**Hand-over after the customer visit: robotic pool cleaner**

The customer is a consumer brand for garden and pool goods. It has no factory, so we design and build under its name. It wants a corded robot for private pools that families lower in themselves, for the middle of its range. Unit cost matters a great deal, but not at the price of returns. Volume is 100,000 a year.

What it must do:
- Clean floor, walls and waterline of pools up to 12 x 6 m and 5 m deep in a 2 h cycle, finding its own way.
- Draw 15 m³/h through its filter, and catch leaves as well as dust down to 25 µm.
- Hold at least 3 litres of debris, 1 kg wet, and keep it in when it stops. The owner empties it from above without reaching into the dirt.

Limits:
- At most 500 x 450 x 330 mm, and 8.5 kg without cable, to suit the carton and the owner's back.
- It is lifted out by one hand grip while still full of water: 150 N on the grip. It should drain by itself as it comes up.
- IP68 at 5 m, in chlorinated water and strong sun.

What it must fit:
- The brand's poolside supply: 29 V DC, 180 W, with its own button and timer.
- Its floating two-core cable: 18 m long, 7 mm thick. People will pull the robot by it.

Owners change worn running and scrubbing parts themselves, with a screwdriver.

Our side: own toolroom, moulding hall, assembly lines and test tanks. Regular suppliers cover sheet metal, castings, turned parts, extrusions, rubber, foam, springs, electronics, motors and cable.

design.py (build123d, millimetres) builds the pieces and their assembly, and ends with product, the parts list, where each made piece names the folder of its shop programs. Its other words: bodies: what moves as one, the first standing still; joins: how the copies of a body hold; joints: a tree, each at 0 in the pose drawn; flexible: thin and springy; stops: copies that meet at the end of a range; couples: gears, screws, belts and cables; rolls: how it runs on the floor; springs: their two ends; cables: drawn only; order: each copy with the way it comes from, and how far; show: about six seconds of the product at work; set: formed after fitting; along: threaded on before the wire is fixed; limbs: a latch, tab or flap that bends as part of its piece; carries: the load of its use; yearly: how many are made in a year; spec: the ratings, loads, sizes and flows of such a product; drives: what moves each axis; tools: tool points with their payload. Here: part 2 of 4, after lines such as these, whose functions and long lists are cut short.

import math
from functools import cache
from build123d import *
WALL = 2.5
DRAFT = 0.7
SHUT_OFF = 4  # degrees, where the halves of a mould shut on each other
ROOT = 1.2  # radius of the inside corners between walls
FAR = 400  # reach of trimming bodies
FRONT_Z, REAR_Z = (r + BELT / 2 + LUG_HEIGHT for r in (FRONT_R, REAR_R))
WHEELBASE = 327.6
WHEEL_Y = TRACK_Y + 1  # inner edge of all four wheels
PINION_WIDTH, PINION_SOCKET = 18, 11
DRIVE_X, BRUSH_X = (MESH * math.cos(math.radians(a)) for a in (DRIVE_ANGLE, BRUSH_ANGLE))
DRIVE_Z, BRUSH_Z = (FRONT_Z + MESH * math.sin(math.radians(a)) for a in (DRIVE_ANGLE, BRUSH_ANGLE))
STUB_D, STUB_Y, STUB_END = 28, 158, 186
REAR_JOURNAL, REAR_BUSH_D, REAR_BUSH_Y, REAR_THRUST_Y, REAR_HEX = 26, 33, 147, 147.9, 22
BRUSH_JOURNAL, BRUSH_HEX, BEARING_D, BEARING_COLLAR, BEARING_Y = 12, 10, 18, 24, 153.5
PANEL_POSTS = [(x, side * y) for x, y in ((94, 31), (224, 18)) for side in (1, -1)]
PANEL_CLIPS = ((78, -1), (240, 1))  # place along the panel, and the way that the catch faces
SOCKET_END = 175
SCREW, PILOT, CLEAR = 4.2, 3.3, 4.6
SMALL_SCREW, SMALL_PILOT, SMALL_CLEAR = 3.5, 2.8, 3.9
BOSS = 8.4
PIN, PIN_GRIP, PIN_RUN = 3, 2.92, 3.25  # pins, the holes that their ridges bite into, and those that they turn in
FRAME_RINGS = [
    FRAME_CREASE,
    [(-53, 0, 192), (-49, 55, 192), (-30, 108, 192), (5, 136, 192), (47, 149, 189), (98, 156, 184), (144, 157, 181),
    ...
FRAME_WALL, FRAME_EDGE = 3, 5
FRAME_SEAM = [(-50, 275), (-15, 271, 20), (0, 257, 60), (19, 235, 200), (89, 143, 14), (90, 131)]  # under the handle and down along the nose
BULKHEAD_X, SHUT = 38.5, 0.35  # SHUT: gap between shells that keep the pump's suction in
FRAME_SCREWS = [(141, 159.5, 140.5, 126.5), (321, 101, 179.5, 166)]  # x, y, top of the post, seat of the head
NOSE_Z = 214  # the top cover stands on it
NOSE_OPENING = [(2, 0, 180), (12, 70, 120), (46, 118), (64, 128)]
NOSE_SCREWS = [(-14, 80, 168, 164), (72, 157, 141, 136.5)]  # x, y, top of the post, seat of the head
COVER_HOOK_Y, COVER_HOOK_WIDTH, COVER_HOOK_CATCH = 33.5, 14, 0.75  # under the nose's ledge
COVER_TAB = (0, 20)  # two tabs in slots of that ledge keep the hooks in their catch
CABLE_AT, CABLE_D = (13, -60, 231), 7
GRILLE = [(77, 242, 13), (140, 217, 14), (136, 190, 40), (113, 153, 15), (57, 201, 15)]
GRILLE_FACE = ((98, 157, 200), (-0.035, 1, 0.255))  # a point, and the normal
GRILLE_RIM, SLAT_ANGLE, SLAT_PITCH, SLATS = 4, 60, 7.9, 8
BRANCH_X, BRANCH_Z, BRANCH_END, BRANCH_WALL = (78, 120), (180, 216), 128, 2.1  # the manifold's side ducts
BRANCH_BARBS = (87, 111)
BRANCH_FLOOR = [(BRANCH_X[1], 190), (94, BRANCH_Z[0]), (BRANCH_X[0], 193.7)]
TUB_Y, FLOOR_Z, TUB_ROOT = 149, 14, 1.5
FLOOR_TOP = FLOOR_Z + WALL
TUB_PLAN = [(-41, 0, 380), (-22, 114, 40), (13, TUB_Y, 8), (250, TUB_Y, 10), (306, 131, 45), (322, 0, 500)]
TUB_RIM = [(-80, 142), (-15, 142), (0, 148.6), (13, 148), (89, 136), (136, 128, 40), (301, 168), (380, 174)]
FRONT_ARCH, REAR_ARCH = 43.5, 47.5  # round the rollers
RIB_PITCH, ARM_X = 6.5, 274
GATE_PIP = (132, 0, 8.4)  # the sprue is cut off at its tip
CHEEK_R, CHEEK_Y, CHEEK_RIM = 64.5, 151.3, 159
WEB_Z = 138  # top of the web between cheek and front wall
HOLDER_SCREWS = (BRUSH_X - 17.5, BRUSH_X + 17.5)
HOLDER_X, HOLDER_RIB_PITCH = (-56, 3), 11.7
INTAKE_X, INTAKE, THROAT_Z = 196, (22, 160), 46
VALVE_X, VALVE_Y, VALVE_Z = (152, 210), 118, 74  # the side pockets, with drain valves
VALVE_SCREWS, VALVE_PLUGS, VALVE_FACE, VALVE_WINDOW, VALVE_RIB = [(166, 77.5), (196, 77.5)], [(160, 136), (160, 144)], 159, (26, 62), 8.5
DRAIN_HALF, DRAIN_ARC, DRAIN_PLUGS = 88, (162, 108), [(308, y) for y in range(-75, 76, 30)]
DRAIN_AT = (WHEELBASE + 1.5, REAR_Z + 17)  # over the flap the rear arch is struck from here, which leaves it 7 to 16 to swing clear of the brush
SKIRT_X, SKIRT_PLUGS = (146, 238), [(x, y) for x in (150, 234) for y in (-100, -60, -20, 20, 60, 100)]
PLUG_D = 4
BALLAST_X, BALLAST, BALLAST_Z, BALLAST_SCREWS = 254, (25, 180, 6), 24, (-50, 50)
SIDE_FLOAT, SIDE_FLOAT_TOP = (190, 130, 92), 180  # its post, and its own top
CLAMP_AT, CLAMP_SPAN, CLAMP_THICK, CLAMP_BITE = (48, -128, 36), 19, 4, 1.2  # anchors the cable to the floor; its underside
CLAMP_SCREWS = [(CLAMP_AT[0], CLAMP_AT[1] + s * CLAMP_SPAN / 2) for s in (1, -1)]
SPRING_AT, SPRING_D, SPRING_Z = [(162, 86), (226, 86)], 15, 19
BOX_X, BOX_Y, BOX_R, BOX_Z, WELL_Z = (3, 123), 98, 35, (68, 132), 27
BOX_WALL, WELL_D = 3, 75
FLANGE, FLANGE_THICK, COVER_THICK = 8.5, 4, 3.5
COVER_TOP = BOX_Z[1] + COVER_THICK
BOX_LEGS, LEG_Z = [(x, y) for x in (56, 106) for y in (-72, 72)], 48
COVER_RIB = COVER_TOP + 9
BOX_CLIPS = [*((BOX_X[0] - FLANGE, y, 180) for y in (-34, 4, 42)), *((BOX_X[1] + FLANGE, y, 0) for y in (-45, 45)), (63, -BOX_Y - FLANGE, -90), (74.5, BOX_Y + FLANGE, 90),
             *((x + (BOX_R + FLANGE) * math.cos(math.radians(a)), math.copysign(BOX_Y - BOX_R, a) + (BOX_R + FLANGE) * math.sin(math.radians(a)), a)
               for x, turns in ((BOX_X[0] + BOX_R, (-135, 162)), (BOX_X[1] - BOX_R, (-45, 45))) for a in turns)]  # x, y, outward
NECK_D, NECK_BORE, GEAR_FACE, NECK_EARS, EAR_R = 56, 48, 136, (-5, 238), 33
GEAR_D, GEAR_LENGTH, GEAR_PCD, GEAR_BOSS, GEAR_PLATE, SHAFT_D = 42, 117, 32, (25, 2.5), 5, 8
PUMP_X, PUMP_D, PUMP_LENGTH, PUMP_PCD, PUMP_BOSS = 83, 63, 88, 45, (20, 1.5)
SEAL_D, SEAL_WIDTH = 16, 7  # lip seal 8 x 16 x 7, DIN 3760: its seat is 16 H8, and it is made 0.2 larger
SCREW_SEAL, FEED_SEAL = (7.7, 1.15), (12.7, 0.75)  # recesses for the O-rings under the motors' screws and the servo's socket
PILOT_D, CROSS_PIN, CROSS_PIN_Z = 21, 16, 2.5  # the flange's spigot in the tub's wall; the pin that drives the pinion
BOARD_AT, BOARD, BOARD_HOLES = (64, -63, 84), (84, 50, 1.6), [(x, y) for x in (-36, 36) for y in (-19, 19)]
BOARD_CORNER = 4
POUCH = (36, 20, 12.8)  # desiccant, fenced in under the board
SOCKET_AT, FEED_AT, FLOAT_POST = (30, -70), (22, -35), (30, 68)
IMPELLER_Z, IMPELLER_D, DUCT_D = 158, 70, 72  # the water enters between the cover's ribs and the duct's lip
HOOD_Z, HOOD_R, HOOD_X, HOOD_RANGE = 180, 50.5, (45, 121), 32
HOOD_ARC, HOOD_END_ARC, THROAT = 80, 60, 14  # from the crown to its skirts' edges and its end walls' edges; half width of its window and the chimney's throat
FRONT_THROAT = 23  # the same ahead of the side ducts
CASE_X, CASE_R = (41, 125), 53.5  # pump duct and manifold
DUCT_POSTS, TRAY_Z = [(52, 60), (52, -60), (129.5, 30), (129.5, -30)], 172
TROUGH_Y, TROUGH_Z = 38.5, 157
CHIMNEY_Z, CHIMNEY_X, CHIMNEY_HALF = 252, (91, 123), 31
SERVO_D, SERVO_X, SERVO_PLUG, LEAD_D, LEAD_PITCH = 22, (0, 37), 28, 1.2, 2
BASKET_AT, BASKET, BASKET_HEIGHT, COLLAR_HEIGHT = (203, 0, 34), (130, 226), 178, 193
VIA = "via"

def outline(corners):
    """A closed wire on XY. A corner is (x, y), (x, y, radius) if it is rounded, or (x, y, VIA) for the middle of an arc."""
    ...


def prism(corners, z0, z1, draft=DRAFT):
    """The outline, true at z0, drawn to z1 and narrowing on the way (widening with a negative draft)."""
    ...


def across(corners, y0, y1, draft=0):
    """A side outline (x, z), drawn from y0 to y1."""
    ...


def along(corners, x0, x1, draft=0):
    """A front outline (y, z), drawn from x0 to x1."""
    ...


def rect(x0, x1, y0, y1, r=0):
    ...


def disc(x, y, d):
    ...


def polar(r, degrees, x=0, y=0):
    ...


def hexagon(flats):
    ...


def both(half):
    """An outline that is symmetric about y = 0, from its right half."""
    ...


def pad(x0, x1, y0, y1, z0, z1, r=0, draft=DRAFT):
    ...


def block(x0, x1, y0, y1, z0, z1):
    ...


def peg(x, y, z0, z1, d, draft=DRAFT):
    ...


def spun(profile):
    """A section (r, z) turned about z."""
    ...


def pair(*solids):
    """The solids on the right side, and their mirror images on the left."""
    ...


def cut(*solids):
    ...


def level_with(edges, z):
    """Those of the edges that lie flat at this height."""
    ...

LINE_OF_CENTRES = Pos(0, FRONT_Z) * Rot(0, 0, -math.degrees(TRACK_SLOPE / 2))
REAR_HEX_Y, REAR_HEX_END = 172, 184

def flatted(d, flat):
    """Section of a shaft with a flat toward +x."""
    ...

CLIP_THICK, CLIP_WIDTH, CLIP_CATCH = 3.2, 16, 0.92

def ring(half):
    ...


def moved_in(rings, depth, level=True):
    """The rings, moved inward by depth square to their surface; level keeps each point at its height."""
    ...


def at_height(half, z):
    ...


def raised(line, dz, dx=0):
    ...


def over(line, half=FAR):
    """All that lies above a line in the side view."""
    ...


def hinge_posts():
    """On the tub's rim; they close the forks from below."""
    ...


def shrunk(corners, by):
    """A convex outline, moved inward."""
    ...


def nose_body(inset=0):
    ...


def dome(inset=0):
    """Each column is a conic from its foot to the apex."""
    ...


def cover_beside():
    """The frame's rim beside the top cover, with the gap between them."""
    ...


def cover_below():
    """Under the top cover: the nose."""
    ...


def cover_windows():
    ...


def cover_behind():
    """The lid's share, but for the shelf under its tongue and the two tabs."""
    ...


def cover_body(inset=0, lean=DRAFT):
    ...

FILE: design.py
def at_cover_hook():
    """On the edge of the nose's opening, with x square to it."""
    (x0, _, _), (x1, y1, _) = NOSE_OPENING[:2]
    slope = (x1 - x0) / y1
    return Pos(x0 + slope * COVER_HOOK_Y, COVER_HOOK_Y) * Rot(0, 0, -math.degrees(math.atan(slope)))


def cover_hook_notch(reach=2):
    """Takes the nose's ledge."""
    (x, y, _), half = at_cover_hook().position, COVER_HOOK_WIDTH / 2 + 1
    return at_cover_hook() * block(-2 * reach, 0.15, -reach - half, reach + half, NOSE_Z - WALL - 0.05, NOSE_Z + 0.02) & block(x - reach, FAR, y - half, y + half, 0, FAR)


def hanging(leg):
    """A leg that hangs from the cover's wall."""
    return (leg & dome(WALL / 2)).fuse(leg & block(-FAR, FAR, -FAR, FAR, 0, NOSE_Z + 1)).clean()


def cover_tab():
    root = NOSE_Z - WALL - 4
    return hanging(Pos(*COVER_TAB) * (pad(-1, 1, -3, 3, root, 235, draft=-0.55) + pad(-1, 1, -3, 3, root, root - 2, draft=17)))


def cover_hook():
    """Holds the cover's front down against the latch's pull."""
    tip, half = NOSE_Z - WALL - 4.5, COVER_HOOK_WIDTH / 2
    leg = pad(-COVER_HOOK_CATCH, 1.7, -half, half, tip, 235, draft=-0.55) - across([(-2, tip), (0.5, tip), (-2, tip + 6)], -FAR, FAR)
    return hanging(at_cover_hook() * leg) - cover_hook_notch()


def make_top_cover():
    with BuildPart() as cover:
        add(cover_body())
        cut(cover_body(WALL))
        cut(cover_behind())
        cut(cover_below())
        cut(cover_beside())
        cut(*cover_windows())
        add(pair(cover_hook(), cover_tab()))
    return cover.part


# ---------------------------------------------------------------- chassis

def drain_bay(inset):
    (x, z), r, half = DRAIN_AT, REAR_ARCH + inset, DRAIN_HALF + 2.5 + inset
    side = [(x - r - 0.6, REAR_Z), polar(r, 178, x, z), (*polar(r, 134, x, z), VIA), (x, z + r), (390, z + r), (390, REAR_Z)]
    return across(side, -FAR, FAR) & pad(250, FAR, -half, half, REAR_Z, 120)


def tub_body(inset=0):
    """The tub without its rim: floor, and an arch over each roller."""
    front, rear, floor = FRONT_ARCH + inset, REAR_ARCH + inset, FLOOR_Z + inset
    side = [(-80, BRUSH_Z + front), (BRUSH_X, BRUSH_Z + front), (*polar(front, 46, BRUSH_X, BRUSH_Z), VIA), polar(front, 2, BRUSH_X, BRUSH_Z),
            (BRUSH_X + front + 0.9, floor, 6 - inset), (WHEELBASE - rear - 0.9, floor, 6 - inset), polar(rear, 178, WHEELBASE, REAR_Z),
            (*polar(rear, 134, WHEELBASE, REAR_Z), VIA), (WHEELBASE, REAR_Z + rear), (380, REAR_Z + rear), (380, 200), (-80, 200)]
    return prism(shrunk(both(TUB_PLAN), inset), FLOOR_Z, 190, -DRAFT), across(side, -FAR, FAR) - drain_bay(inset)


def rim_z(x):
    for (x0, z0, *_), (x1, z1, *_) in zip(TUB_RIM, TUB_RIM[1:]):
        if x <= x1:
            return z0 + (z1 - z0) * (x - x0) / (x1 - x0)


def tub_flange():
    """The outline of the rim, which fits up into the frame."""
    return ring(at_height(moved_in(FRAME_RINGS, FRAME_WALL + SHUT / 2)[0], 0))


def nose_flange():
    """The rim's front part, which reaches out to the nose."""
    room = nose_body(WALL + SHUT) & over(TUB_RIM) & block(-100, FRAME_SEAM[-2][0] - 1, -FAR, FAR, 0, 160)
    return [Solid.extrude(face, (0, 0, -WALL)) for face in room.faces().filter_by(GeomType.PLANE) if face.normal_at().Z < -0.8]


def basket_guides():
    """Ribs with a lead-in, which bring the basket down over the throat; it rests on their steps."""
    (x, _, z), (length, width) = BASKET_AT, (v / 2 + 0.5 for v in BASKET)
    side = lambda edge, s: [(edge - s * 8, 0), (edge + s * 13, 0), (edge + s * 11, z + 28), (edge + s * 6, z + 28), (edge + s * 0.2, z + 14), (edge, z), (edge - s * 7, z)]
    ends = [across(side(x + s * length, s), 0, FAR) & pad(0, FAR, 92, 94.4, FLOOR_Z, 80, draft=0.55) for s in (1, -1)]
    return pair(*ends, along(side(width, 1), 0, FAR) & pad(194, 196.4, 0, FAR, FLOOR_Z, 80, draft=0.55))


def cable_saddle():
    """Two posts, and between them two notched ribs that the cable lies in."""
    (x, y, z), r, half = CLAMP_AT, CABLE_D / 2, CLAMP_SPAN / 2
    notch = along([(y - r - 0.5, z), (y - r, z - r), (y, z - 2 * r, VIA), (y + r, z - r), (y + r + 0.5, z)], 0, FAR)
    ribs = [pad(x + dx - 1, x + dx + 1, y + 1.5 - half, y + half - 1.5, FLOOR_Z, z, draft=0.55) for dx in (-2.7, 2.7)]
    posts = [peg(*at, FLOOR_Z, z, BOSS + 0.3, 0.55) for at in CLAMP_SCREWS]
    return posts[0].fuse(*ribs, posts[1]).cut(notch, *(peg(*at, z, FLOOR_TOP - 0.5, PILOT, 0.55) for at in CLAMP_SCREWS))


def tub_ribs():
    """Upright ribs round the rear, which flare under the rim, and low ones under the nose."""
    plan, flange, ribs = outline(both(TUB_PLAN)), tub_flange(), []
    count = 2 * round(plan.length / RIB_PITCH / 2)
    for k in range(count):
        p, way = plan @ ((k + 0.5) / count), plan % ((k + 0.5) / count)
        out = Vector(-way.Y, way.X) if Vector(-way.Y, way.X).dot(p - Vector(150, 0)) > 0 else Vector(way.Y, -way.X)
        if p.Y < 0:
            continue
        if 147 < p.X < 291:
            out, way = Vector(0, 1), Vector(1, 0)
        if p.X < -6:
            rows = [(66, 1.3, 1.1), (152, 1.8, 2)]
        elif p.X > 147:
            rear, top = min(max(p.X - 262, 0) / 45, 1), rim_z(p.X + 15 * out.X) - 1.5
            flare = 0 if math.dist((p.X + 12 * out.X, p.Y + 12 * out.Y), FRAME_SCREWS[1][:2]) < 10 else min(7, flange.distance_to(p) - 10.4) * rear
            rows = [(86 if p.X < 215 else 70, 1.5, 1.1), (top - 22, 3 + 4 * rear, 2.1), (top - 9, 3.3 + 4.3 * rear + flare * 0.35, 2.25), (top, 3.5 + 4.5 * rear + flare, 2.4)]
        else:
            continue
        wires = []
        for z, deep, half in rows:
            foot = p + out * ((z - FLOOR_Z) * math.tan(math.radians(DRAFT))) + Vector(0, 0, z)
            wires.append(Wire.make_polygon([foot + out * a + way * b for a, b in ((-1.2, -half), (deep, -half * 0.42), (deep, half * 0.42), (-1.2, half))]))
        ribs.append(Solid.make_loft(wires, ruled=True))
    return pair(*ribs)


def cheek_side(y1=FAR):
    """What lies outside the inner face of cheek and rear arm."""
    return along([(148.8, 0), (y1, 0), (y1, 200), (146.7, 200)], -100, FAR)


def outward(x, z):
    """A place on the right side whose z points outward."""
    return Pos(x, 0, z) * Rot(-90, 0, 0)


def holder_room():
    """The cheek's lower front, which the brush holder fills, and the bearing's seat."""
    r, collar = BEARING_D / 2 + 0.05, BEARING_COLLAR / 2 + 0.15
    seat = spun([(0, -8), (r, -8), (r, -1.6), (collar, -1.6), (collar, 1.6), (r, 1.6), (r, 8), (0, 8)])
    return block(*HOLDER_X, 145, 161, 0, BRUSH_Z), Pos(0, BEARING_Y, 0) * outward(BRUSH_X, BRUSH_Z) * seat


def on_panel(u, v):
    """A place on the side panel, in the side view."""
    return tuple((LINE_OF_CENTRES * Pos(u, v)).position)[:2]


def wall_y(z):
    """Just under the right wall's outer face."""
    return TUB_Y + (z - FLOOR_Z) * math.tan(math.radians(DRAFT)) - 0.2


def panel_socket(x, z):
    return outward(x, z) * spun([(0, TUB_Y - 1), (9, TUB_Y - 1), (9, wall_y(z)), (6.5, wall_y(z), 2), (6.2, SOCKET_END), (0, SOCKET_END)])


def wing_root():
    y, z = wall_y(FLOOR_TOP), FLOOR_TOP - 0.2
    return along([(y - 1, z - 1), (y + 3, z - 1), (y + 3, z), (y, z, 2), (y, z + 3), (y - 1, z + 3)], 39, 248)


@cache
def tub_side():
    """What stands on the right wall: cheek with its stub, sockets, wing, valve frame and rear arm."""
    r, (x0, x1) = STUB_D / 2, VALVE_X
    with BuildPart() as side:
        add(outward(0, FRONT_Z) * spun([(0, 140), (CHEEK_R, 140), (CHEEK_R, CHEEK_Y), (CHEEK_R - 0.1, CHEEK_RIM), (CHEEK_R - 2.1, CHEEK_RIM), (CHEEK_R - 2.3, CHEEK_Y, ROOT),
                                        (r + 0.1, CHEEK_Y, TUB_ROOT), (r, STUB_Y), (r - 0.27, STUB_END - 0.5), (r - 0.7, STUB_END), (11.5, STUB_END), (11.1, CHEEK_Y, ROOT),
                                        (4.4, CHEEK_Y, ROOT), (4.1, STUB_END - 5), (0, STUB_END - 5)]))
        add([outward(0, FRONT_Z) * Rot(0, 0, -a) * pad(r - 1, CHEEK_R - 1, -0.8, 0.8, CHEEK_Y - 1, STUB_Y - 0.5) for a in (-25, 85, 135, 180)])
        fillet([edge for edge in side.edges(Select.NEW) if edge.length > r], 0.8)
        add([outward(0, FRONT_Z) * Rot(0, 0, -a) * pad(r - 1, r + 4, -0.9, 0.9, CHEEK_Y - 1, STUB_Y) for a in (20, 110, 200, 290)])
        add(across(rect(-52, HOLDER_X[1] + 2, BRUSH_Z - 0.1, BRUSH_Z + WALL), CHEEK_Y - 1, CHEEK_RIM - 0.3, DRAFT))
        add(across(disc(BRUSH_X, BRUSH_Z, 28), CHEEK_Y - 1, 160, DRAFT))
        add([across(rect(x - 4, x + 4, BRUSH_Z - 1, BRUSH_Z + 16.5, 1.5), CHEEK_Y - 1, 157.4, DRAFT) for x in HOLDER_SCREWS])
        add(across([(ARM_X - WALL, FLOOR_Z), (318, FLOOR_Z), (*polar(25.5, 0, WHEELBASE, REAR_Z), VIA), (322, 62), (ARM_X - WALL, 68)], 140, CHEEK_Y))
        add(across(disc(WHEELBASE, REAR_Z, 40), CHEEK_Y - 1, REAR_HEX_Y - 2.5, DRAFT))
        fillet(side.edges(Select.NEW), TUB_ROOT)
        add(cheek_side(), mode=Mode.INTERSECT)
        add([block(ARM_X - WALL, ARM_X, 140, 149.5, FLOOR_Z, 68), block(250, ARM_X - 1, 140, 149.5, FLOOR_Z, FLOOR_TOP)])
        add([across(rect(252, ARM_X - 1, z, z + 2), 140, 150.4, 0.55) for z in (40, 65.9)])
        add(along([(148.8, FLOOR_Z), (186, FLOOR_Z), (186, FLOOR_TOP - 0.4), (148.8, FLOOR_TOP)], 38, 296) & pad(39, 295, 100, 186, 10, 20, 12, 0))
        add(across(rect(x0 - WALL, x1 + WALL, FLOOR_TOP - 1, VALVE_Z), 148.5, VALVE_FACE, DRAFT))
        add([across(disc(x, z, 7.6), 148.5, VALVE_FACE, DRAFT) for x, z in VALVE_SCREWS])
        add([wing_root(), *(panel_socket(*on_panel(*p)) for p in PANEL_POSTS)])
        cut(*(across(disc(*on_panel(*p), 8.65), SOCKET_END, CHEEK_Y, 0.55) for p in PANEL_POSTS))
        cut(*(across(disc(x, z, SMALL_PILOT), VALVE_FACE, 150.5, 0.55) for x, z in VALVE_SCREWS))
        cut(across(disc(0, FRONT_Z, PILOT), STUB_END - 5, CHEEK_Y + 1, 0.55))
        cut(*(outward(0, FRONT_Z) * Rot(0, 0, a) * block(10, 15, -1.55, 1.55, STUB_END - deep, STUB_END) for a, deep in ((0, 6.5), (180, 6.5), (90, 3.4), (270, 3.4))))
        cut(across(disc(WHEELBASE, REAR_Z, REAR_BUSH_D + 0.15), REAR_HEX_Y, 145, 0.55), across(rect(WHEELBASE, 380, REAR_Z - 13.7, REAR_Z + 13.7), REAR_HEX_Y, 145, 0.55))
        cut(*holder_room())
        cut(*(peg(x, BEARING_Y, BRUSH_Z, BRUSH_Z + 14.5, PILOT, 0.55) for x in HOLDER_SCREWS))
        cut(*wing_holes())
    return side.part


def wing_holes():
    """A grid, and the notches that let a driver up to the screws of nose and frame."""
    grid = [block(x, x + 5, y, y + 5, FLOOR_Z - 1, FLOOR_TOP) for x in range(155, 205, 7) for y in (163, 170, 177)]
    return [*grid, *(block(x - 5, x + 5, 152.5, 190, FLOOR_Z - 1, FLOOR_TOP) for x in (NOSE_SCREWS[1][0], FRAME_SCREWS[0][0]))]


def valve_pocket():
    """Open to the outside, with a window forward into the tub, and a notch behind for the plate's second rib."""
    x0, x1 = VALVE_X
    return across(rect(x0 + WALL, x1 - WALL + 0.3, FLOOR_TOP + 0.1, VALVE_Z - WALL + 0.3), VALVE_FACE + 1, VALVE_Y + WALL, 0.55).fuse(
        across(rect(x0 - 0.6, x0 + 5, *VALVE_WINDOW), VALVE_FACE + 1, VALVE_Y + 9, 0.55),
        across(rect(x1 - 5, x1 + 0.6, *VALVE_WINDOW), VALVE_FACE + 1, VALVE_FACE - VALVE_RIB - 0.3, 0.55))


def wall_holes():
    """Through the right wall: the slots for the panel's clips."""
    slots = []
    for x, way in PANEL_CLIPS:
        edge = x + way * (CLIP_THICK / 2 - CLIP_CATCH - 0.15)
        slots.append(across(LINE_OF_CENTRES * outline(rect(*sorted((edge, x - way * 3)), -CLIP_WIDTH / 2 - 0.4, CLIP_WIDTH / 2 + 0.4)), 144, 153))
    return slots


def drive_hole():
    return across(disc(DRIVE_X, DRIVE_Z, PILOT_D + 0.3), 140, 160)


def underside_holes():
    """Intake, and wells for the screws of nose and motor unit, all formed from below."""
    length, width = (v / 2 for v in INTAKE)
    x, y, _, head = NOSE_SCREWS[0]
    return [pad(INTAKE_X - length - 0.4, INTAKE_X + length + 0.4, -width - 0.4, width + 0.4, FLOOR_Z - 1, THROAT_Z, 2),
            *pair(peg(x, y, 70, head, 11.2)), *(peg(x, y, FLOOR_Z - 1, LEG_Z - 3, 10) for x, y in BOX_LEGS)]


def post_holes():
    return pair(*(peg(x, y, head, seat + 1, CLEAR, -0.55) for x, y, seat, head in (*NOSE_SCREWS, *FRAME_SCREWS)))


def rim_posts():
    """Nose and frame stand on them."""
    return pair(*(peg(x, y, head, seat, 9.4) for x, y, seat, head in (NOSE_SCREWS[1], *FRAME_SCREWS)))


def nose_posts():
    x, y, seat, _ = NOSE_SCREWS[0]
    return pair(peg(x, y, 70, seat, 15.6))


def through_holes():
    """Holes and grids that pass the floor, the rear arch and the rim."""
    drain = [pad(x0, x1, y - 8, y + 8, 105, 60, draft=0.55) for x0, x1 in ((285.5, 292.3), (294.7, 303.3)) for y in range(-70, 71, 20)]
    return [*drain, *(peg(x, y, 112, 87, PLUG_D + 0.2, 0.55) for x, y in DRAIN_PLUGS),
            *(peg(x, y, FLOOR_Z - 1, FLOOR_TOP + 1, PLUG_D, 0) for x, y in SKIRT_PLUGS), *(peg(x, y, LEG_Z - 4, LEG_Z + 1, CLEAR, 0) for x, y in BOX_LEGS),
            *pair(*(peg(x, y, VALVE_Z - 3, VALVE_Z + 1, PLUG_D, 0) for x, y in VALVE_PLUGS)),
            *post_holes()]


def floor_grid():
    return pair(*(block(x, x + 5, y, y + 5, FLOOR_Z - 1, FLOOR_TOP + 1) for x in range(158, 205, 7) for y in (124, 131, 138)))


def tub_above():
    return over(TUB_RIM).cut(*rim_posts(), *nose_posts())


@cache
def tub_outer():
    walls, side_view = tub_body()
    rim = prism(tub_flange(), 120, 180, 0)
    with BuildPart() as outer:
        add(walls.fuse(*tub_ribs(), *pair(prism([(9.4, 144), (14, TUB_Y), (9.4, TUB_Y)], FLOOR_Z, WEB_Z, -DRAFT))))
        add(side_view, mode=Mode.INTERSECT)
        add((rim & over(raised(TUB_RIM, -WALL))) - block(-100, 79, -FAR, FAR, 0, FAR))
        add(nose_flange())
        add(pair(*(block(x - 4.8, x + 4.8 + back, TUB_Y, y, head, head + 4) for (x, y, _, head), back in ((NOSE_SCREWS[1], 3.2), (FRAME_SCREWS[0], 0)))))
        cut(over(TUB_RIM))
        add(peg(*GATE_PIP, FLOOR_Z + 1, 4.8, -3))
        add([*rim_posts(), *pair(*hinge_posts()), *(post & block(-FAR, FAR, -FAR, FAR, 130, FAR) for post in nose_posts())])
        add(pair(tub_side()))
    return outer.part

@cache
def tub_room():
    walls, side_view = tub_body(WALL)
    length, width = (v / 2 + 2.4 for v in INTAKE)
    with BuildPart() as room:
        add(walls)
        add(side_view, mode=Mode.INTERSECT)
        fillet(room.edges(Select.NEW), TUB_ROOT)
        cut(*pair(pad(*VALVE_X, VALVE_Y, 170, FLOOR_Z, VALVE_Z, 2, 0.55)))
        fillet([edge for edge in room.edges(Select.NEW) if (edge @ 0.5).Z < VALVE_Z - 1], ROOT)
        cut(pad(INTAKE_X - length, INTAKE_X + length, -width, width, FLOOR_Z, THROAT_Z, 4), *nose_posts(), *(peg(x, y, FLOOR_Z, LEG_Z, 14.6) for x, y in BOX_LEGS))
        fillet(room.edges(Select.NEW), ROOT)
        cut(*(peg(BALLAST_X, y, FLOOR_Z, BALLAST_Z, 7.6) - peg(BALLAST_X, y, BALLAST_Z, FLOOR_TOP - 1, SMALL_PILOT, 0.55) for y in BALLAST_SCREWS))
        cut(*(pad(BALLAST_X - 9, BALLAST_X + 9, y - 0.8, y + 0.8, FLOOR_Z, BALLAST_Z) for y in (-80, 0, 80)))
        for x, y in SPRING_AT:
            cut(Pos(x, y) * spun([(4.2, FLOOR_Z), (8.5, FLOOR_Z), (8.4, SPRING_Z), (6.54, SPRING_Z), (6.52, SPRING_Z + 2), (6.1, SPRING_Z + 4.5), (4.4, SPRING_Z + 4.5)]))
        cut(*basket_guides(), cable_saddle())
        x, y, seat = SIDE_FLOAT
        cut(peg(x, y, VALVE_Z - 1, seat, BOSS + 0.3) - peg(x, y, seat, VALVE_Z, PILOT, 0.55))
        cut(*(pad(278.6, 304, y - 1.1, y + 1.1, REAR_Z, 115, 0, 0.55) & across(disc(*DRAIN_AT, 2 * REAR_ARCH + 13), -FAR, FAR) for y in range(-60, 61, 20)))
    return room.part


def make_chassis():
    with BuildPart() as chassis:
        add(tub_outer())
        cut(tub_room())
        cut(*pair(valve_pocket(), *wall_holes()), drive_hole(), *underside_holes())
        cut(*through_holes(), *floor_grid())
    return chassis.part


def make_brush_holder_right():
    """Closes the bearing's seat from below, and the cheek's outline with it."""
    x0, x1 = HOLDER_X
    with BuildPart() as holder:
        add(across(disc(0, FRONT_Z, 2 * CHEEK_R), 146, 152) & along([(147.3, BRUSH_Z), (CHEEK_Y, BRUSH_Z), (150.9, 0), (147.7, 0)], x0, x1 - 0.3))
        add([pad(-50, x1 - 0.3, 148.7, CHEEK_RIM, BRUSH_Z, BRUSH_Z - 3.5), across(disc(BRUSH_X, BRUSH_Z, 27), 147.5, 159.5) & pad(-50, 0, 148, 159.2, BRUSH_Z, 20)])
        ribs = (BRUSH_X + k * HOLDER_RIB_PITCH for k in range(-2, 3))  # keep fingers from the pinion
        add([pad(x - 1, x + 1, 149, CHEEK_RIM - 0.1, BRUSH_Z - 1, 0) & across(disc(0, FRONT_Z, 2 * CHEEK_R - 1), 146, 160) for x in ribs])
        cut(holder_room()[1])
        cut(*(peg(x, BEARING_Y, 0, BRUSH_Z - 3.5, 9.2) for x in HOLDER_SCREWS), *(peg(x, BEARING_Y, BRUSH_Z - 4, BRUSH_Z, CLEAR, 0) for x in HOLDER_SCREWS))
    return holder.part


def make_brush_holder_left():
    with BuildPart() as holder:
        add(make_brush_holder_right().mirror(Plane.XZ))
    return holder.part


def pull_plug(grip):
    """A rubber plug that is pulled through a wall, from z = 0 to grip."""
    r = PLUG_D / 2 - 0.05
    return spun([(0, -1), (r, -1), (r, grip), (r + 0.7, grip), (r + 0.7, grip + 0.8), (1.2, grip + 3), (0, grip + 3)])


def drain_sheet(out, thick):
    (edge, root), arc = DRAIN_ARC, lambda r, a: polar(r, a, *DRAIN_AT)
    return [arc(out, edge), (*arc(out, 135), VIA), arc(out, root), arc(out - thick, root), (*arc(out - thick, 135), VIA), arc(out - thick, edge)]


def make_drain_flap():
    """Lies under the rear arch, against its grid; the pump sucks it shut, and it dumps the water when the robot is lifted."""
    with BuildPart() as flap:
        add(across(drain_sheet(REAR_ARCH, 1.8), -DRAIN_HALF, DRAIN_HALF))
        for x, y in DRAIN_PLUGS:
            foot, head = (DRAIN_AT[1] + math.sqrt(r * r - (DRAIN_AT[0] - x - dx) ** 2) for r, dx in ((REAR_ARCH - 0.2, 0), (REAR_ARCH + WALL, 2.4)))
            add(Pos(x, y, foot) * pull_plug(head - foot))
    return flap.part


def make_intake_skirt():
    """Two combs across the belly, and two short lips, that gather the flow toward the intake. The thin fingers fold inward, and let leaves and seeds through."""
    x0, x1 = SKIRT_X
    with BuildPart() as skirt:
        add([pad(x - 7, x + 7, -144, 144, FLOOR_Z, FLOOR_Z - 2, 2) for x in (x0 + 2, x1 - 2)])
        add(pair(pad(x0, x1, 108, 118, FLOOR_Z, FLOOR_Z - 2), pad(x0 + 3, x1 - 3, 112, 114, FLOOR_Z - 1, 5, draft=2)))
        add([pad(x - 0.55, x + 0.55, y - 5.3, y + 5.3, FLOOR_Z - 1, 3, draft=1) for x in (x0 - 1, x1 + 1) for y in range(-138, 139, 12)])
        with Locations(*((x, y, FLOOR_Z) for x, y in SKIRT_PLUGS)):
            add(pull_plug(WALL))
    return skirt.part


def make_valve_flap():
    """Hangs in a side pocket, behind its window: the pump sucks it shut, and it drains the tub when the robot is lifted. z = 0 lies under the pocket's roof."""
    with BuildPart() as flap:
        add(across([(4.5, -1.5), (4.5, 0), (-5.1, 0), (-5.6, -49), (-4, -49), (-3.1, -1.5)], -18.5, 18.5))
        with GridLocations(0, VALVE_PLUGS[1][1] - VALVE_PLUGS[0][1], 1, 2):
            add(pull_plug(WALL))
    return flap.part


def make_valve_plate():
    """Shuts a side pocket; its front rib completes the flap's seat. x = 0 between its screws, y up the robot's side."""
    middle, (low, high) = sum(x for x, _ in VALVE_SCREWS) / 2, VALVE_WINDOW
    with BuildPart() as plate:
        with BuildSketch():
            with Locations((0, 49.5)):
                RectangleRounded(63, 65, 3)
            with Locations(*((x - middle, z) for x, z in VALVE_SCREWS)):
                Circle(SMALL_CLEAR / 2, mode=Mode.SUBTRACT)
        extrude(amount=WALL)
        with Locations((0, 45)):
            with GridLocations(0, 18, 1, 3):
                add(pad(-28, 28, -0.7, 0.7, WALL, 5))
        with GridLocations(VALVE_X[1] - VALVE_X[0] - WALL, 0, 2, 1):
            add(pad(-WALL / 2, WALL / 2, low + 0.25, high - 0.25, 0, -VALVE_RIB))
    return plate.part


def make_cable_clamp():
    """Its rounded tooth presses the cable down between the saddle's ribs."""
    with BuildPart() as clamp:
        add(pad(-5.5, 5.5, -CLAMP_SPAN / 2 - 5.5, CLAMP_SPAN / 2 + 5.5, 0, CLAMP_THICK, 5, 1))
        add(across([(-5, 0), (0, -CLAMP_BITE, VIA), (5, 0)], 0.2 - CABLE_D / 2, CABLE_D / 2 - 0.2))
        with GridLocations(0, CLAMP_SPAN, 1, 2):
            cut(peg(0, 0, CLAMP_THICK, 0, CLEAR + 0.1))
    return clamp.part


def make_ballast():
    width, length, thick = BALLAST
    with BuildPart() as ballast:
        Box(width, length, thick, align=(Align.CENTER, Align.CENTER, Align.MIN))
        with Locations(*((0, y, thick) for y in BALLAST_SCREWS)):
            Hole(2)
    return ballast.part


SPRING_WIRE, SPRING_FITTED, SPRING_FREE = 1, BASKET_AT[2] - SPRING_Z, 24


def make_basket_spring():
    with BuildPart() as spring:
        with BuildSketch():
            Circle(SPRING_D / 2)
            Circle(SPRING_D / 2 - SPRING_WIRE, mode=Mode.SUBTRACT)
        extrude(amount=SPRING_FITTED)
    return spring.part


# ---------------------------------------------------------------- sealed motor unit and pump

def box_plan(out):
    return rect(BOX_X[0] - out, BOX_X[1] + out, -BOX_Y - out, BOX_Y + out, BOX_R + out)


RIDGE, CLIP_GRIP, CLIP_BARB, EAR_Y = 0.8, 0.04, 0.4, GEAR_FACE - 15


def clip_ridges(z0, z1):
    """Under each clip a ridge to catch on, with a cheek at both ends."""
    ridge = prism(both([(0, 10.7), (-5.5, 10.7), (-5.5, 9.2), (-2, 9.2)]), z0, z1, 0)
    return [Pos(x, y) * Rot(0, 0, a) * ridge for x, y, a in BOX_CLIPS]


def neck_ears():
    return [polar(EAR_R, a, DRIVE_X, DRIVE_Z) for a in NECK_EARS]


def box_body(inset):
    floor, rim = BOX_Z
    with BuildPart() as body:
        add(prism(box_plan(-inset), rim, floor + inset, 1))
        cut(across([(-5, 88 + inset * 1.4), (18 + inset * 1.4, floor - 3), (-5, floor - 3)], -FAR, FAR))
        fillet([edge for edge in body.edges() if edge.bounding_box().max.Z < rim - 1], ROOT + BOX_WALL - inset)
        add(peg(PUMP_X, 0, floor + 10, WELL_Z + inset, WELL_D - 2 * inset, 1))
        if not inset:
            fillet(body.edges(Select.NEW), ROOT)
        fillet(body.edges().group_by(Axis.Z)[0], ROOT + BOX_WALL - inset)
    return body.part


@cache
def box_outer():
    floor, rim = BOX_Z
    with BuildPart() as flange:
        add(prism(box_plan(FLANGE), rim, rim - FLANGE_THICK, 0))
        add(prism(box_plan(0), rim, rim - 2 * FLANGE_THICK, 1))
        fillet(level_with(flange.edges(Select.NEW), rim - FLANGE_THICK), ROOT)
    with BuildPart() as outer:
        add(box_body(0))
        add(across(disc(DRIVE_X, DRIVE_Z, NECK_D + 1.4), 60, GEAR_FACE, 0.55))
        fillet(outer.edges(Select.NEW), ROOT)
        add([flange.part, *clip_ridges(rim - FLANGE_THICK - RIDGE, rim)])
        ear = [(NECK_D / 2 - 2, -2.4), (EAR_R - 3.2, -2.4), (EAR_R + 4, 0, VIA), (EAR_R - 3.2, 2.4), (NECK_D / 2 - 2, 2.4)]
        add([across(Pos(DRIVE_X, DRIVE_Z) * Rot(0, 0, a) * outline(ear), EAR_Y, GEAR_FACE, 0.55) for a in NECK_EARS])
        add([peg(x, y, floor + 1, LEG_Z, BOSS + 0.3) for x, y in BOX_LEGS])
        fillet(outer.edges(Select.NEW), ROOT)
        cut(*(peg(x, y, LEG_Z, floor - 1, PILOT, 0.55) for x, y in BOX_LEGS))
    return outer.part


@cache
def box_room():
    floor, rim = BOX_Z
    with BuildPart() as groove:  # of the O-ring
        add(prism(box_plan(5), rim, rim - 2.3, 0) - prism(box_plan(1), rim, rim - 2.3, 0))
        fillet(groove.edges().group_by(Axis.Z)[0], 0.6)
    with BuildPart() as room:
        add(box_body(BOX_WALL))
        for x, y in BOARD_HOLES:
            at = (BOARD_AT[0] + x, BOARD_AT[1] + y)
            cut(peg(*at, floor, BOARD_AT[2], 6.4) - peg(*at, BOARD_AT[2], floor + 3.5, 2.3, 0.55))
        (x, y), (length, width) = BOARD_AT[:2], (v / 2 + 0.3 for v in POUCH[:2])
        cut(pad(x - length - 2, x + length + 2, y - width - 2, y + width + 2, floor, floor + 13, 4)
            - pad(x - length, x + length, y - width, y + width, floor + 3, floor + 14, 2, -DRAFT))
        fillet([edge for edge in level_with(room.edges(), floor + BOX_WALL) if abs((edge @ 0.5).X - x) < BOARD[0] / 2 and abs((edge @ 0.5).Y - y) < BOARD[1] / 2], ROOT)
        add(groove.part)
    return room.part


def neck_bore():
    holes = [across(disc(x, z, PILOT), GEAR_FACE, EAR_Y + 1.5, 0.55) for x, z in neck_ears()]
    r = NECK_BORE / 2
    return [outward(DRIVE_X, DRIVE_Z) * spun([(0, 62), (r - 0.7, 62), (r, GEAR_FACE - 3.4), (r + 1.8, GEAR_FACE - 3.4, 0.6), (r + 1.8, GEAR_FACE - 0.4), (r + 2.2, GEAR_FACE), (0, GEAR_FACE)]), *holes]


def make_motor_box():
    with BuildPart() as box:
        add(box_outer())
        cut(box_room())
        cut(*neck_bore())
    return box.part


def seal_tower(foot, boss):
    """Holds a lip seal from z = foot upward, over the recess for a motor's centring boss."""
    r, top, wide, deep = SEAL_D / 2, foot + SEAL_WIDTH + 0.5, boss[0] / 2 + 0.1, boss[1] + 0.1
    return (spun([(0, 1), (r + 2.6, 1), (r + 2.45, top), (0, top)]),
            spun([(0, 0), (wide, 0), (wide, deep), (4.6, deep), (4.6, foot), (r, foot), (r, top - 0.7), (r + 0.4, top), (0, top)]))


COVER_RIBS = [(2, 124, -46), (2, 124, -24), (2, 124, 24), (2, 124, 46), (6.5, 119.5, 80), (52, 119.5, -80)]  # they bear 5 m of water


def make_box_cover():
    rim = BOX_Z[1]
    tower, seat = seal_tower(COVER_THICK, PUMP_BOSS)
    with BuildPart() as cover:
        add([prism(box_plan(FLANGE), rim, COVER_TOP, 0), *clip_ridges(rim, COVER_TOP + RIDGE)])
        add(prism(box_plan(-3.3), rim, rim - 3, 3) - prism(box_plan(-5.3), rim, rim - 3, 0))
        add(Pos(PUMP_X, 0, rim) * tower)
        add([peg(x, y, rim, TRAY_Z, BOSS + 0.6, 0.55) for x, y in DUCT_POSTS])
        add(peg(*FLOAT_POST, rim + 1, FLOAT_SEAT, BOSS + 0.6, 0.55))
        add(prism(box_plan(2.3), rim + 1, COVER_RIB) - prism(box_plan(-0.4), rim + 1, COVER_RIB, -DRAFT))  # keeps the seal's face flat between the clips
        add([pad(x0, x1, y - 1.2, y + 1.2, rim + 1, COVER_RIB) for x0, x1, y in COVER_RIBS])
        cut(Pos(PUMP_X, 0, rim) * seat, peg(*SOCKET_AT, rim, COVER_TOP, 20.3, 0), peg(*FEED_AT, rim, COVER_TOP, 10.2, 0))
        cut(peg(*FEED_AT, COVER_TOP, COVER_TOP - FEED_SEAL[1], FEED_SEAL[0], 0))
        cut(*(peg(x, y, TRAY_Z, COVER_TOP + 1, PILOT, 0.55) for x, y in DUCT_POSTS), peg(*FLOAT_POST, FLOAT_SEAT, COVER_TOP + 1, PILOT, 0.55))
        with Locations((PUMP_X, 0, COVER_TOP)):
            with PolarLocations(PUMP_PCD / 2, 4, 45):
                CounterBoreHole(2.15, SCREW_SEAL[0] / 2, SCREW_SEAL[1], COVER_THICK)
    return cover.part


def make_box_clip():
    """Hooked on one ridge of box and cover, it snaps over the other under a thumb, and draws them tight; x = 0 on their edge, y = 0 on their joint."""
    top, bottom = COVER_THICK + RIDGE - CLIP_GRIP, CLIP_GRIP - FLANGE_THICK - RIDGE
    with BuildPart() as clip:
        jaw = lambda y, s: [(0.4, y, 0.7), (-2.1, y), (-2.1, y - s * CLIP_BARB), (-2.5, y - s * CLIP_BARB), (-5.5, y + s * 0.25), (-5.5, y + s * 2), (3.4, y + s * 2.9, 2.5)]
        section = [*jaw(top, 1), *reversed(jaw(bottom, -1))]
        add([prism(section, 0, 9, 0.55), prism(section, 0, -9, 0.55)])
    return clip.part


def ear_places():
    """The neck's ears, seen from outside."""
    return [polar(EAR_R, -a) for a in NECK_EARS]


def make_motor_flange():
    """Carries the gear motor and its lip seal; z = 0 is the motor's face."""
    tower, seat = seal_tower(GEAR_PLATE, GEAR_BOSS)
    r = NECK_BORE / 2 - 0.15
    with BuildPart() as flange:
        add(spun([(0, 0), (GEAR_D / 2 + 0.2, 0), (GEAR_D / 2 + 0.35, -10), (r - 0.7, -10), (r - 0.1, -9), (r, 0), (NECK_D / 2, 0), (NECK_D / 2 - 0.1, 4), (r, 4), (r - 1.5, GEAR_PLATE), (0, GEAR_PLATE)]))
        add([tower, *(peg(x, y, 0, 4, 10.5, 1.5) for x, y in ear_places())])
        add(spun([(8.45, 12), (PILOT_D / 2 - 0.06, 12), (PILOT_D / 2 - 0.1, 14.4), (PILOT_D / 2 - 0.7, 15), (8.55, 15)]))
        cut(seat, *(peg(x, y, 4, 0, CLEAR + 0.1) for x, y in ear_places()))
        with PolarLocations(GEAR_PCD / 2, 4, 45):
            cut(peg(0, 0, GEAR_PLATE, 0, 4.4), peg(0, 0, GEAR_PLATE, GEAR_PLATE - SCREW_SEAL[1], SCREW_SEAL[0], 0))
    return flange.part


def motor_can(d, length, pcd, boss):
    """A motor's outside: face on z = 0, centring boss, four tapped holes, and two terminals behind."""
    r, high = boss[0] / 2, boss[1]
    with BuildPart() as can:
        add(spun([(0, -length - 2), (7, -length - 2), (7, -length), (d / 2, -length, 1.5), (d / 2, -0.4), (d / 2 - 0.4, 0), (r, 0), (r, high), (4.1, high), (4.1, -10), (0, -10)]))
        with PolarLocations(pcd / 2, 4, 45):
            Hole(2, 8)
        with Locations((0, d / 3, -length - 2), (0, -d / 3, -length - 2)):
            Box(4.8, 0.8, 6)
        for z in (-9, -length * 0.43, 10 - length):
            cut(spun([(d / 2 - 0.4, z), (d / 2 + 1, z), (d / 2 + 1, z + 0.6), (d / 2 - 0.4, z + 0.6)]))
    return can.part


def motor_shaft(end, drive):
    """Stainless, with a flat or a cross hole, and an M4 hole in its end."""
    with BuildPart() as shaft:
        add(spun([(0, -10), (SHAFT_D / 2, -10), (SHAFT_D / 2, end - 0.8), (SHAFT_D / 2 - 0.4, end), (2, end), (2, end - SHAFT_THREAD), (0, end - SHAFT_THREAD)]))
        cut(drive)
    return shaft.part


GEAR_SHAFT, PUMP_SHAFT, SHAFT_THREAD = WHEEL_Y + PINION_SOCKET - GEAR_FACE, IMPELLER_Z + 14 - BOX_Z[1], 6.7


def make_gear_motor():
    return motor_can(GEAR_D, GEAR_LENGTH, GEAR_PCD, GEAR_BOSS)


def make_gear_motor_shaft():
    return motor_shaft(GEAR_SHAFT, across(disc(0, GEAR_SHAFT - PINION_SOCKET + CROSS_PIN_Z, PIN + 0.05), -5, 5))


def make_pump_motor():
    return motor_can(PUMP_D, PUMP_LENGTH, PUMP_PCD, PUMP_BOSS)


def make_pump_motor_shaft():
    return motor_shaft(PUMP_SHAFT, block(3, 5, -5, 5, PUMP_SHAFT - 14.5, PUMP_SHAFT))


def make_lip_seal():
    r, out = SHAFT_D / 2, SEAL_D / 2 + 0.1
    with BuildPart() as seal:
        add(spun([(r, 0.6), (r + 1, 0), (out - 0.3, 0), (out, 0.6), (out, SEAL_WIDTH), (out - 1, SEAL_WIDTH), (out - 1, 2), (r + 1.8, 2), (r + 2, 6.6), (r + 1.2, 6.6), (r, 5), (r + 0.9, 2)]))
    return seal.part


def o_ring(bore, cord):
    with BuildPart() as seal:
        Torus((bore + cord) / 2, cord / 2)
    return seal.part


def make_box_seal():
    """Cord 3, as it lies in the groove."""
    path = outline(box_plan(3))
    with BuildPart() as seal:
        with BuildSketch(Plane(path @ 0, z_dir=path % 0)):
            Circle(1.5)
        sweep(path=path)
    return seal.part


def make_board():
    length, width, thick = BOARD
    with BuildPart() as board:
        with BuildSketch():
            RectangleRounded(length, width, BOARD_CORNER)
            with Locations(*BOARD_HOLES):
                Circle(1.6, mode=Mode.SUBTRACT)
        extrude(amount=thick)
    return board.part


def make_desiccant():
    with BuildPart() as pouch:
        Box(*POUCH, align=(Align.CENTER, Align.CENTER, Align.MIN))
        fillet(pouch.edges(), 3)
    return pouch.part


def make_cable_socket():
    """Two poles, IP68, M20 x 1.5 at both ends; z = 0 on the box's cover."""
    with BuildPart() as socket:
        add(spun([(0, -11), (10, -11), (10, 0), (11, 0), (11, 1.5), (13.6, 1.5), (13.6, 0), (15, 0), (15, 4), (10, 4), (10, 14), (6.6, 14), (6.6, 5), (0, 5)]))
        with Locations((-3, 0, -13), (3, 0, -13)):
            Box(0.8, 4.8, 6)
        add(block(5.6, 7, -1, 1, 5, 14))  # key
    return socket.part


def make_socket_nut():
    with BuildPart() as nut:
        add(prism(hexagon(26), 0, 5, 0))
        cut(peg(0, 0, 0, 5, 20, 0))
    return nut.part


def make_cable_plug():
    """Moulded on the cable, with its cap nut."""
    with BuildPart() as plug:
        add(spun([(0, 6), (5.5, 6), (5.5, 14), (10, 14), (10, 5), (13, 5), (13, 18), (8.5, 20), (6, 32), (CABLE_D / 2, 32), (CABLE_D / 2, 20), (0, 20)]))
        with PolarLocations(13, 10):
            add(block(-0.5, 1, -1, 1, 5, 17))
    return plug.part


def make_servo_socket():
    """M8, three poles, in an M10 x 0.75 body; z = 0 on the box's cover."""
    with BuildPart() as socket:
        add(spun([(0, -12), (5, -12), (5, 0), (7.25, 0), (7.25, 2.6), (6.85, 3), (4, 3), (4, -4), (2.7, -4), (2.7, 2.5), (0, 2.5)]))
        with Locations(*((k * LEAD_PITCH, 0, -13.5) for k in (-1, 0, 1))):
            Cylinder(0.7, 3)
    return socket.part


def make_servo_nut():
    with BuildPart() as nut:
        add(prism(hexagon(12), 0, 2.5, 0))
        cut(peg(0, 0, 0, 2.5, 10, 0))
    return nut.part


def make_servo_plug():
    """Moulded on the servo's cable; its knurled ring screws into the socket."""
    with BuildPart() as plug:
        add(spun([(2.8, -3.5), (4, -3.5), (4, 3), (5, 3), (5, 7.5), (4.5, 7.5), (4.5, 20), (3, SERVO_PLUG), (0, SERVO_PLUG), (0, 3), (2.8, 3)]))
        with PolarLocations(5, 12):
            cut(block(-0.3, 1, -0.35, 0.35, 3, 7.5))
    return plug.part


def make_grommet():
    """Slit, so that it goes round the cable when the body is shut."""
    with BuildPart() as grommet:
        add(spun([(CABLE_D / 2, -6), (7.5, -6), (9, -3.3), (9, -WALL), (8, -WALL), (8, 0), (12, 0), (11.5, 2), (CABLE_D / 2, 2.5)]))
        cut(block(0, 13, -0.1, 0.1, -7, 3))
    return grommet.part


BLADES, BLADE_ARC, HUB_D = 3, 96, 17
BLADE_SECTIONS = [(2, 0.8), (4, 1.8), (6.5, 2.1), (9.5, 1.7), (13, 0.8)]  # height and thickness, from the leading edge on


def blade(spans, reach=IMPELLER_D / 2):
    """A cambered screw face through radial sections, each of which spans from low to high."""
    step = BLADE_ARC / (len(spans) - 1)
    return Solid.make_loft([Rot(0, 0, -step * k) * Plane.XZ.location * outline(rect(5, reach, *span)) for k, span in enumerate(spans)])


def impeller_hub():
    r = HUB_D / 2
    return spun([(0, 0), (r - 0.2, 0), (r, 9.5), (r - 0.2, 19), (0, 19)])


def make_impeller():
    with BuildPart() as impeller:
        with PolarLocations(0, BLADES):
            add(blade([(z - thick / 2, z + thick / 2) for z, thick in BLADE_SECTIONS]))
        add(impeller_hub())
        cut(prism(flatted(8.3, 7.3), 0, 14, 0.55), peg(0, 0, 14, 19, CLEAR, 0), peg(0, 0, 19, 16.5, 11))
    return impeller.part


def on_hood_axis(profile):
    """A section (r, x) turned about the hood's axis."""
    return Pos(0, 0, HOOD_Z) * Rot(0, 90, 0) * spun(profile)


def case_seats():
    """Seats of the hood's journals and of its motor, half in the duct and half in the manifold."""
    (x0, x1), r = SERVO_X, SERVO_D / 2 + 0.1
    seats = on_hood_axis([(0, x0 + 3), (r - 3, x0 + 3), (r - 3, x0 - 3), (0, x0 - 3)]), on_hood_axis([(0, x0 - 0.1), (r, x0 - 0.1), (r, CASE_X[0] - 0.2),
                  (4.2, CASE_X[0] - 0.2), (4.2, PUMP_X), (2.7, PUMP_X), (2.7, CASE_X[1] + 1), (0, CASE_X[1] + 1)])
    return [*seats, block(x1 - 9.1, x1 - 1.9, -15.1, 15.1, HOOD_Z - 1.1, HOOD_Z + 1.1)]


def servo_cradle(z1):
    x0, x1 = SERVO_X
    return [on_hood_axis([(0, x0 - 2.5), (SERVO_D / 2 + 2.5, x0 - 2.5), (SERVO_D / 2 + 2.5, CASE_X[0] + 1), (0, CASE_X[0] + 1)]) & pad(x0 - 2.4, 50, -20, 20, HOOD_Z, z1),
            pad(x1 - 12, CASE_X[0] + 1, -18, 18, HOOD_Z, HOOD_Z + math.copysign(3.5, z1 - HOOD_Z))]


def tray_body(inset):
    """With a trough along each side, which the hood's skirt dips into."""
    x0, x1 = CASE_X[0] + inset, CASE_X[1] - inset
    tray = pad(x0, x1, inset - CASE_R, CASE_R - inset, HOOD_Z, TROUGH_Z + inset, 0.5 if inset else 2)
    return tray - pad(0, FAR, -TROUGH_Y - inset, TROUGH_Y + inset, TROUGH_Z, TRAY_Z + inset)


def make_pump_duct():
    """The impeller's throat, under a tray that the manifold stands on."""
    r = DUCT_D / 2
    with BuildPart() as duct:
        add([tray_body(0), *servo_cradle(160)])
        add([peg(x, y, HOOD_Z, TRAY_Z, 11) for x, y in DUCT_POSTS])
        add([pad(x - 2, x + 2, *sorted((y * 0.85, y)), HOOD_Z, TRAY_Z) for x, y in DUCT_POSTS[:2]])
        add(Pos(PUMP_X, 0) * spun([(0, IMPELLER_Z - 2), (r + 3.6, IMPELLER_Z - 2), (r + 3.9, TRAY_Z + 1), (0, TRAY_Z + 1)]))
        cut(tray_body(WALL))
        cut(Pos(PUMP_X, 0) * spun([(0, IMPELLER_Z - 2), (r + 2.2, IMPELLER_Z - 2), (r + 0.25, IMPELLER_Z + 1), (r, TRAY_Z + WALL), (0, TRAY_Z + WALL)]))
        cut(*case_seats(), *(peg(x, y, HOOD_Z, TRAY_Z, CLEAR + 0.2) for x, y in DUCT_POSTS))
    return duct.part


def hood_sector(arc, r=HOOD_R):
    return [(0, -1), polar(r, 90 - arc), (0, r, VIA), polar(r, 90 + arc)]


def hood_room(wall=2.2):
    """Its inside, which is open at both ends below the end walls."""
    x0, x1 = HOOD_X
    ends = along(hood_sector(HOOD_END_ARC), x0 - 2, x1 + 2) - pad(x0 + wall, x1 - wall, -60, 60, -10, 60)
    return along(disc(0, 0, 2 * (HOOD_R - wall)), x0 - 2, x1 + 2) - ends


def hood_window():
    """Wider ahead of the side ducts, which its narrow part never uncovers."""
    x0, x1, step = HOOD_X[0] + 6, HOOD_X[1] - 4, BRANCH_X[0]
    half = [(x0, FRONT_THROAT), (step, FRONT_THROAT), (step, THROAT), (x1, THROAT)]
    return prism([*((x, -y, 3) for x, y in half), *((x, y, 3) for x, y in reversed(half))], 30, 60, 0)


def make_hood():
    """Swings about x over the impeller. In the middle its window feeds the chimney and its skirts shut both side ducts. At either end of its swing
    the chimney is nearly shut, and most of the flow leaves by one side: about 10 N, which eases one track and slews the nose."""
    x0, x1 = HOOD_X
    with BuildPart() as hood:
        add(along(hood_sector(HOOD_ARC), x0 - 1, x1 + 1) & pad(x0, x1, -60, 60, -2, 60))
        cut(hood_room())
        cut(hood_window())
        add([along(disc(0, 0, 8), CASE_X[0] - 1, x0 + 2.4), along(disc(0, 0, 5), x1 - 2.4, CASE_X[1])])
        cut(block(CASE_X[0] - 2, x0 - 0.3, -1.55, 1.55, -5, 5))
    return hood.part


def branch_section(inset, r):
    (x0, x1), top = BRANCH_X, BRANCH_Z[1]
    return [(x, z, r) for x, z in shrunk([(x0, top), (x1, top), *BRANCH_FLOOR], inset)]


def branch_bore():
    return across(branch_section(BRANCH_WALL, 3), BRANCH_END, 30, 0.55)


def branch_bevels():
    """They give the side duct's floor the V of the grille's outline."""
    (x0, x1), z0 = BRANCH_X, BRANCH_Z[0]
    right, left = BRANCH_FLOOR[0][1], BRANCH_FLOOR[2][1]
    wedge = across([(x1 + 1, right), *BRANCH_FLOOR, (x0 - 1, left), (x0 - 1, z0 - 1), (x1 + 1, z0 - 1)], 50, 140)
    return wedge & pad(70, 130, CASE_R + 0.2, 150, z0 - 1, z0 + 20, draft=SHUT_OFF)


def manifold_drum(inset):
    x0, x1 = CASE_X
    return along(disc(0, HOOD_Z, 2 * (CASE_R - inset)), x0 - 1, x1 + 1) & pad(x0 + inset, x1 - inset, -60, 60, HOOD_Z, 260, draft=0.6)


def elbow_sides(inset):
    """They close in toward the top, and are as far apart as the throat's edges where they leave the drum."""
    half = FRONT_THROAT + 3.2 + WALL - inset
    return pad(0, FAR, -half, half, HOOD_Z, 260, draft=SHUT_OFF)


def manifold_body(inset):
    """A drum round the hood; the throat in its crown leads into an elbow, which rises toward the chimney."""
    x0 = CASE_X[0] + 8 + inset
    elbow = [(x0, HOOD_Z), (x0, 238 - inset * 0.6, 10 - inset), (76, CHIMNEY_Z - inset, 30 - inset), (FAR, CHIMNEY_Z - inset), (FAR, HOOD_Z)]
    return manifold_drum(inset) + (across(elbow, -40, 40) & pad(x0 + 0.5, CHIMNEY_X[0] + 1, -30, 30, HOOD_Z, 260, draft=0.6) & elbow_sides(inset))


def chimney_room():
    """Open to the top, with the drum for its floor but for the throat."""
    well = pad(CHIMNEY_X[0], CHIMNEY_X[1] - 1.5, -CHIMNEY_HALF, CHIMNEY_HALF, CHIMNEY_Z + 1, HOOD_Z + 40, 3)
    throats = [pad(0, x, -half - 0.2, half + 0.2, CHIMNEY_Z, HOOD_Z) for x, half in ((FAR, THROAT), (CHIMNEY_X[0] + 4, FRONT_THROAT))]
    return well - (manifold_drum(0) - throats)


def chimney_mouth():
    return pad(CHIMNEY_X[0], CHIMNEY_X[1] - 1.5, -CHIMNEY_HALF, CHIMNEY_HALF, CHIMNEY_Z - 4, CHIMNEY_Z + 1, 3, 0)


def make_manifold():
    """Leads the flow up into the lid and out to both sides. Each side duct ends in two stops and two barbs for its grille."""
    (x0, x1), top = BRANCH_X, BRANCH_Z[1]
    barb = [(BRANCH_END - 3.3, top - 1), (BRANCH_END - 3.3, top + 1), (BRANCH_END - 2.7, top + 1), (BRANCH_END - 0.6, top - 0.1), (BRANCH_END - 0.6, top - 1)]
    (tip, low), stop = BRANCH_FLOOR[1], (BRANCH_END - 8, BRANCH_END - 5.62)
    stops = pad(x0 + 4, x1 - 4, *stop, top - 1, top + 2.5), pad(tip - 3, tip + 5, *stop, low + 2.6, low - 2.5)
    with BuildPart() as manifold:
        add([manifold_body(0), pad(CHIMNEY_X[0] - WALL, CHIMNEY_X[1] + 1, -CHIMNEY_HALF - WALL, CHIMNEY_HALF + WALL, CHIMNEY_Z, HOOD_Z + 30, 5, -0.55)])
        add([*pair(pad(x0, x1, 20, BRANCH_END, *BRANCH_Z, draft=0.6) - branch_bevels(), *stops, *(along(barb, x - 4, x + 4) for x in BRANCH_BARBS)), *servo_cradle(200)])
        add([peg(x, y, HOOD_Z, HOOD_Z + 3, 11) for x, y in DUCT_POSTS])
        add([pad(x - 4, x + 4, *sorted((y * 0.85, y)), HOOD_Z, HOOD_Z + 3) for x, y in DUCT_POSTS[:2]])
        cut(manifold_body(WALL))
        cut(*pair(branch_bore()), chimney_room(), *case_seats(), *(peg(x, y, HOOD_Z, HOOD_Z + 3, CLEAR, 0) for x, y in DUCT_POSTS))
    return manifold.part


def make_hood_motor():
    """A potted gear motor with two lugs"""
    x0, x1 = SERVO_X
    with BuildPart() as motor:
        add(on_hood_axis([(0, x0), (SERVO_D / 2, x0, 1), (SERVO_D / 2, x1, 0.5), (2.6, x1), (2.6, x1 - 5), (0, x1 - 5)]))
        add(block(x1 - 9, x1 - 2, -15, 15, HOOD_Z - 1, HOOD_Z + 1) - block(x1 - 10, x1, -5, 5, HOOD_Z - 2, HOOD_Z + 2))
    return motor.part


def make_hood_motor_shaft():
    x1 = SERVO_X[1]
    with BuildPart() as shaft:
        add(on_hood_axis([(0, x1 - 5), (2.5, x1 - 5), (2.5, HOOD_X[0] - 0.6), (0, HOOD_X[0] - 0.6)]))
        cut(*pair(block(CASE_X[0] - 1.2, 50, 1.5, 3, HOOD_Z - 3, HOOD_Z + 3)))
    return shaft.part


FLOAT_Z, FLOAT_SEAT, FLOAT_SQUEEZE = (COVER_RIB, 192), TRAY_Z - 2, 0.5


def float_holes(x, y, foot, seat, top):
    return peg(x, y, foot, seat + 1, 9.4, 0.8), peg(x, y, seat + FLOAT_SQUEEZE, top, 13, -1)


def make_float():
    """Closed-cell foam, high on the drive's side, where it rights the robot. A washer holds it down on the cover's ribs."""
    (x, y), (z0, z1) = FLOAT_POST, FLOAT_Z
    with BuildPart() as float_:
        add(prism([(-2, 26, 5), (38, 26, 5), (42, 72, 20), (70, 74, 5), (70, 112, 8), (36, 112, 14), (-2, 66, 20)], z0, z1, 2))
        cut(*float_holes(x, y, z0, FLOAT_SEAT, z1))
    return float_.part


def make_side_float():
    """Beside the basket; it evens out the gear motor's weight, so that the robot sinks level"""
    with BuildPart() as float_:
        add(prism([(163, 116, 4), (247, 116, 4), (247, 140, 6), (212, 146.8, 40), (163, 146.8, 4)], VALVE_Z, SIDE_FLOAT_TOP, 1))
        cut(*float_holes(*SIDE_FLOAT[:2], VALVE_Z, SIDE_FLOAT[2], SIDE_FLOAT_TOP))
    return float_.part


# ---------------------------------------------------------------- side grilles, lid liner and latch

def grille_front(back=0):
    """What lies outside the grille's face."""
    point, normal = GRILLE_FACE
    return Plane(Vector(point) - Vector(0, back, 0), z_dir=normal).location * block(-200, 200, -200, 200, 0, 200)


GRILLE_SLEEVE = (BRANCH_END - 5.6, BRANCH_END + 1)

def grille_funnel(grown):
    """From the side duct's end out to the rim, which follows the face: funnel, sleeve and mouth."""
    point, normal = GRILLE_FACE
    inner = branch_section(-grown - 0.3, 0.5 + grown)
    mouth = across(shrunk(GRILLE, GRILLE_RIM - 1.2 - grown), 120, 190, -0.6)
    slanted = (mouth - grille_front(7)).faces().filter_by(Plane(point, z_dir=normal))[0].outer_wire()
    start = Pos(0, GRILLE_SLEEVE[1], 0) * Plane.XZ.location * outline(inner)
    return Solid.make_loft([start, slanted], ruled=True), across(inner, *GRILLE_SLEEVE[::-1], 0.6 if grown else -0.6), mouth & grille_front(7)


def grille_slats():
    point = GRILLE_FACE[0]
    place = Pos(point[0] + 0.5, point[2] + 1) * Rot(0, 0, SLAT_ANGLE)
    rows = (SLAT_PITCH * (k - (SLATS - 1) / 2) for k in range(SLATS))
    return [across(place * outline(rect(-60, 60, v - 0.9, v + 0.9)), GRILLE_SLEEVE[1], 175, 0.55) - grille_front(1) for v in rows]


def grille_windows():
    """They take the barbs of the side duct."""
    return [block(x - 4.4, x + 4.4, BRANCH_END - 3.35, BRANCH_END - 0.2, BRANCH_Z[1], 300) for x in BRANCH_BARBS]
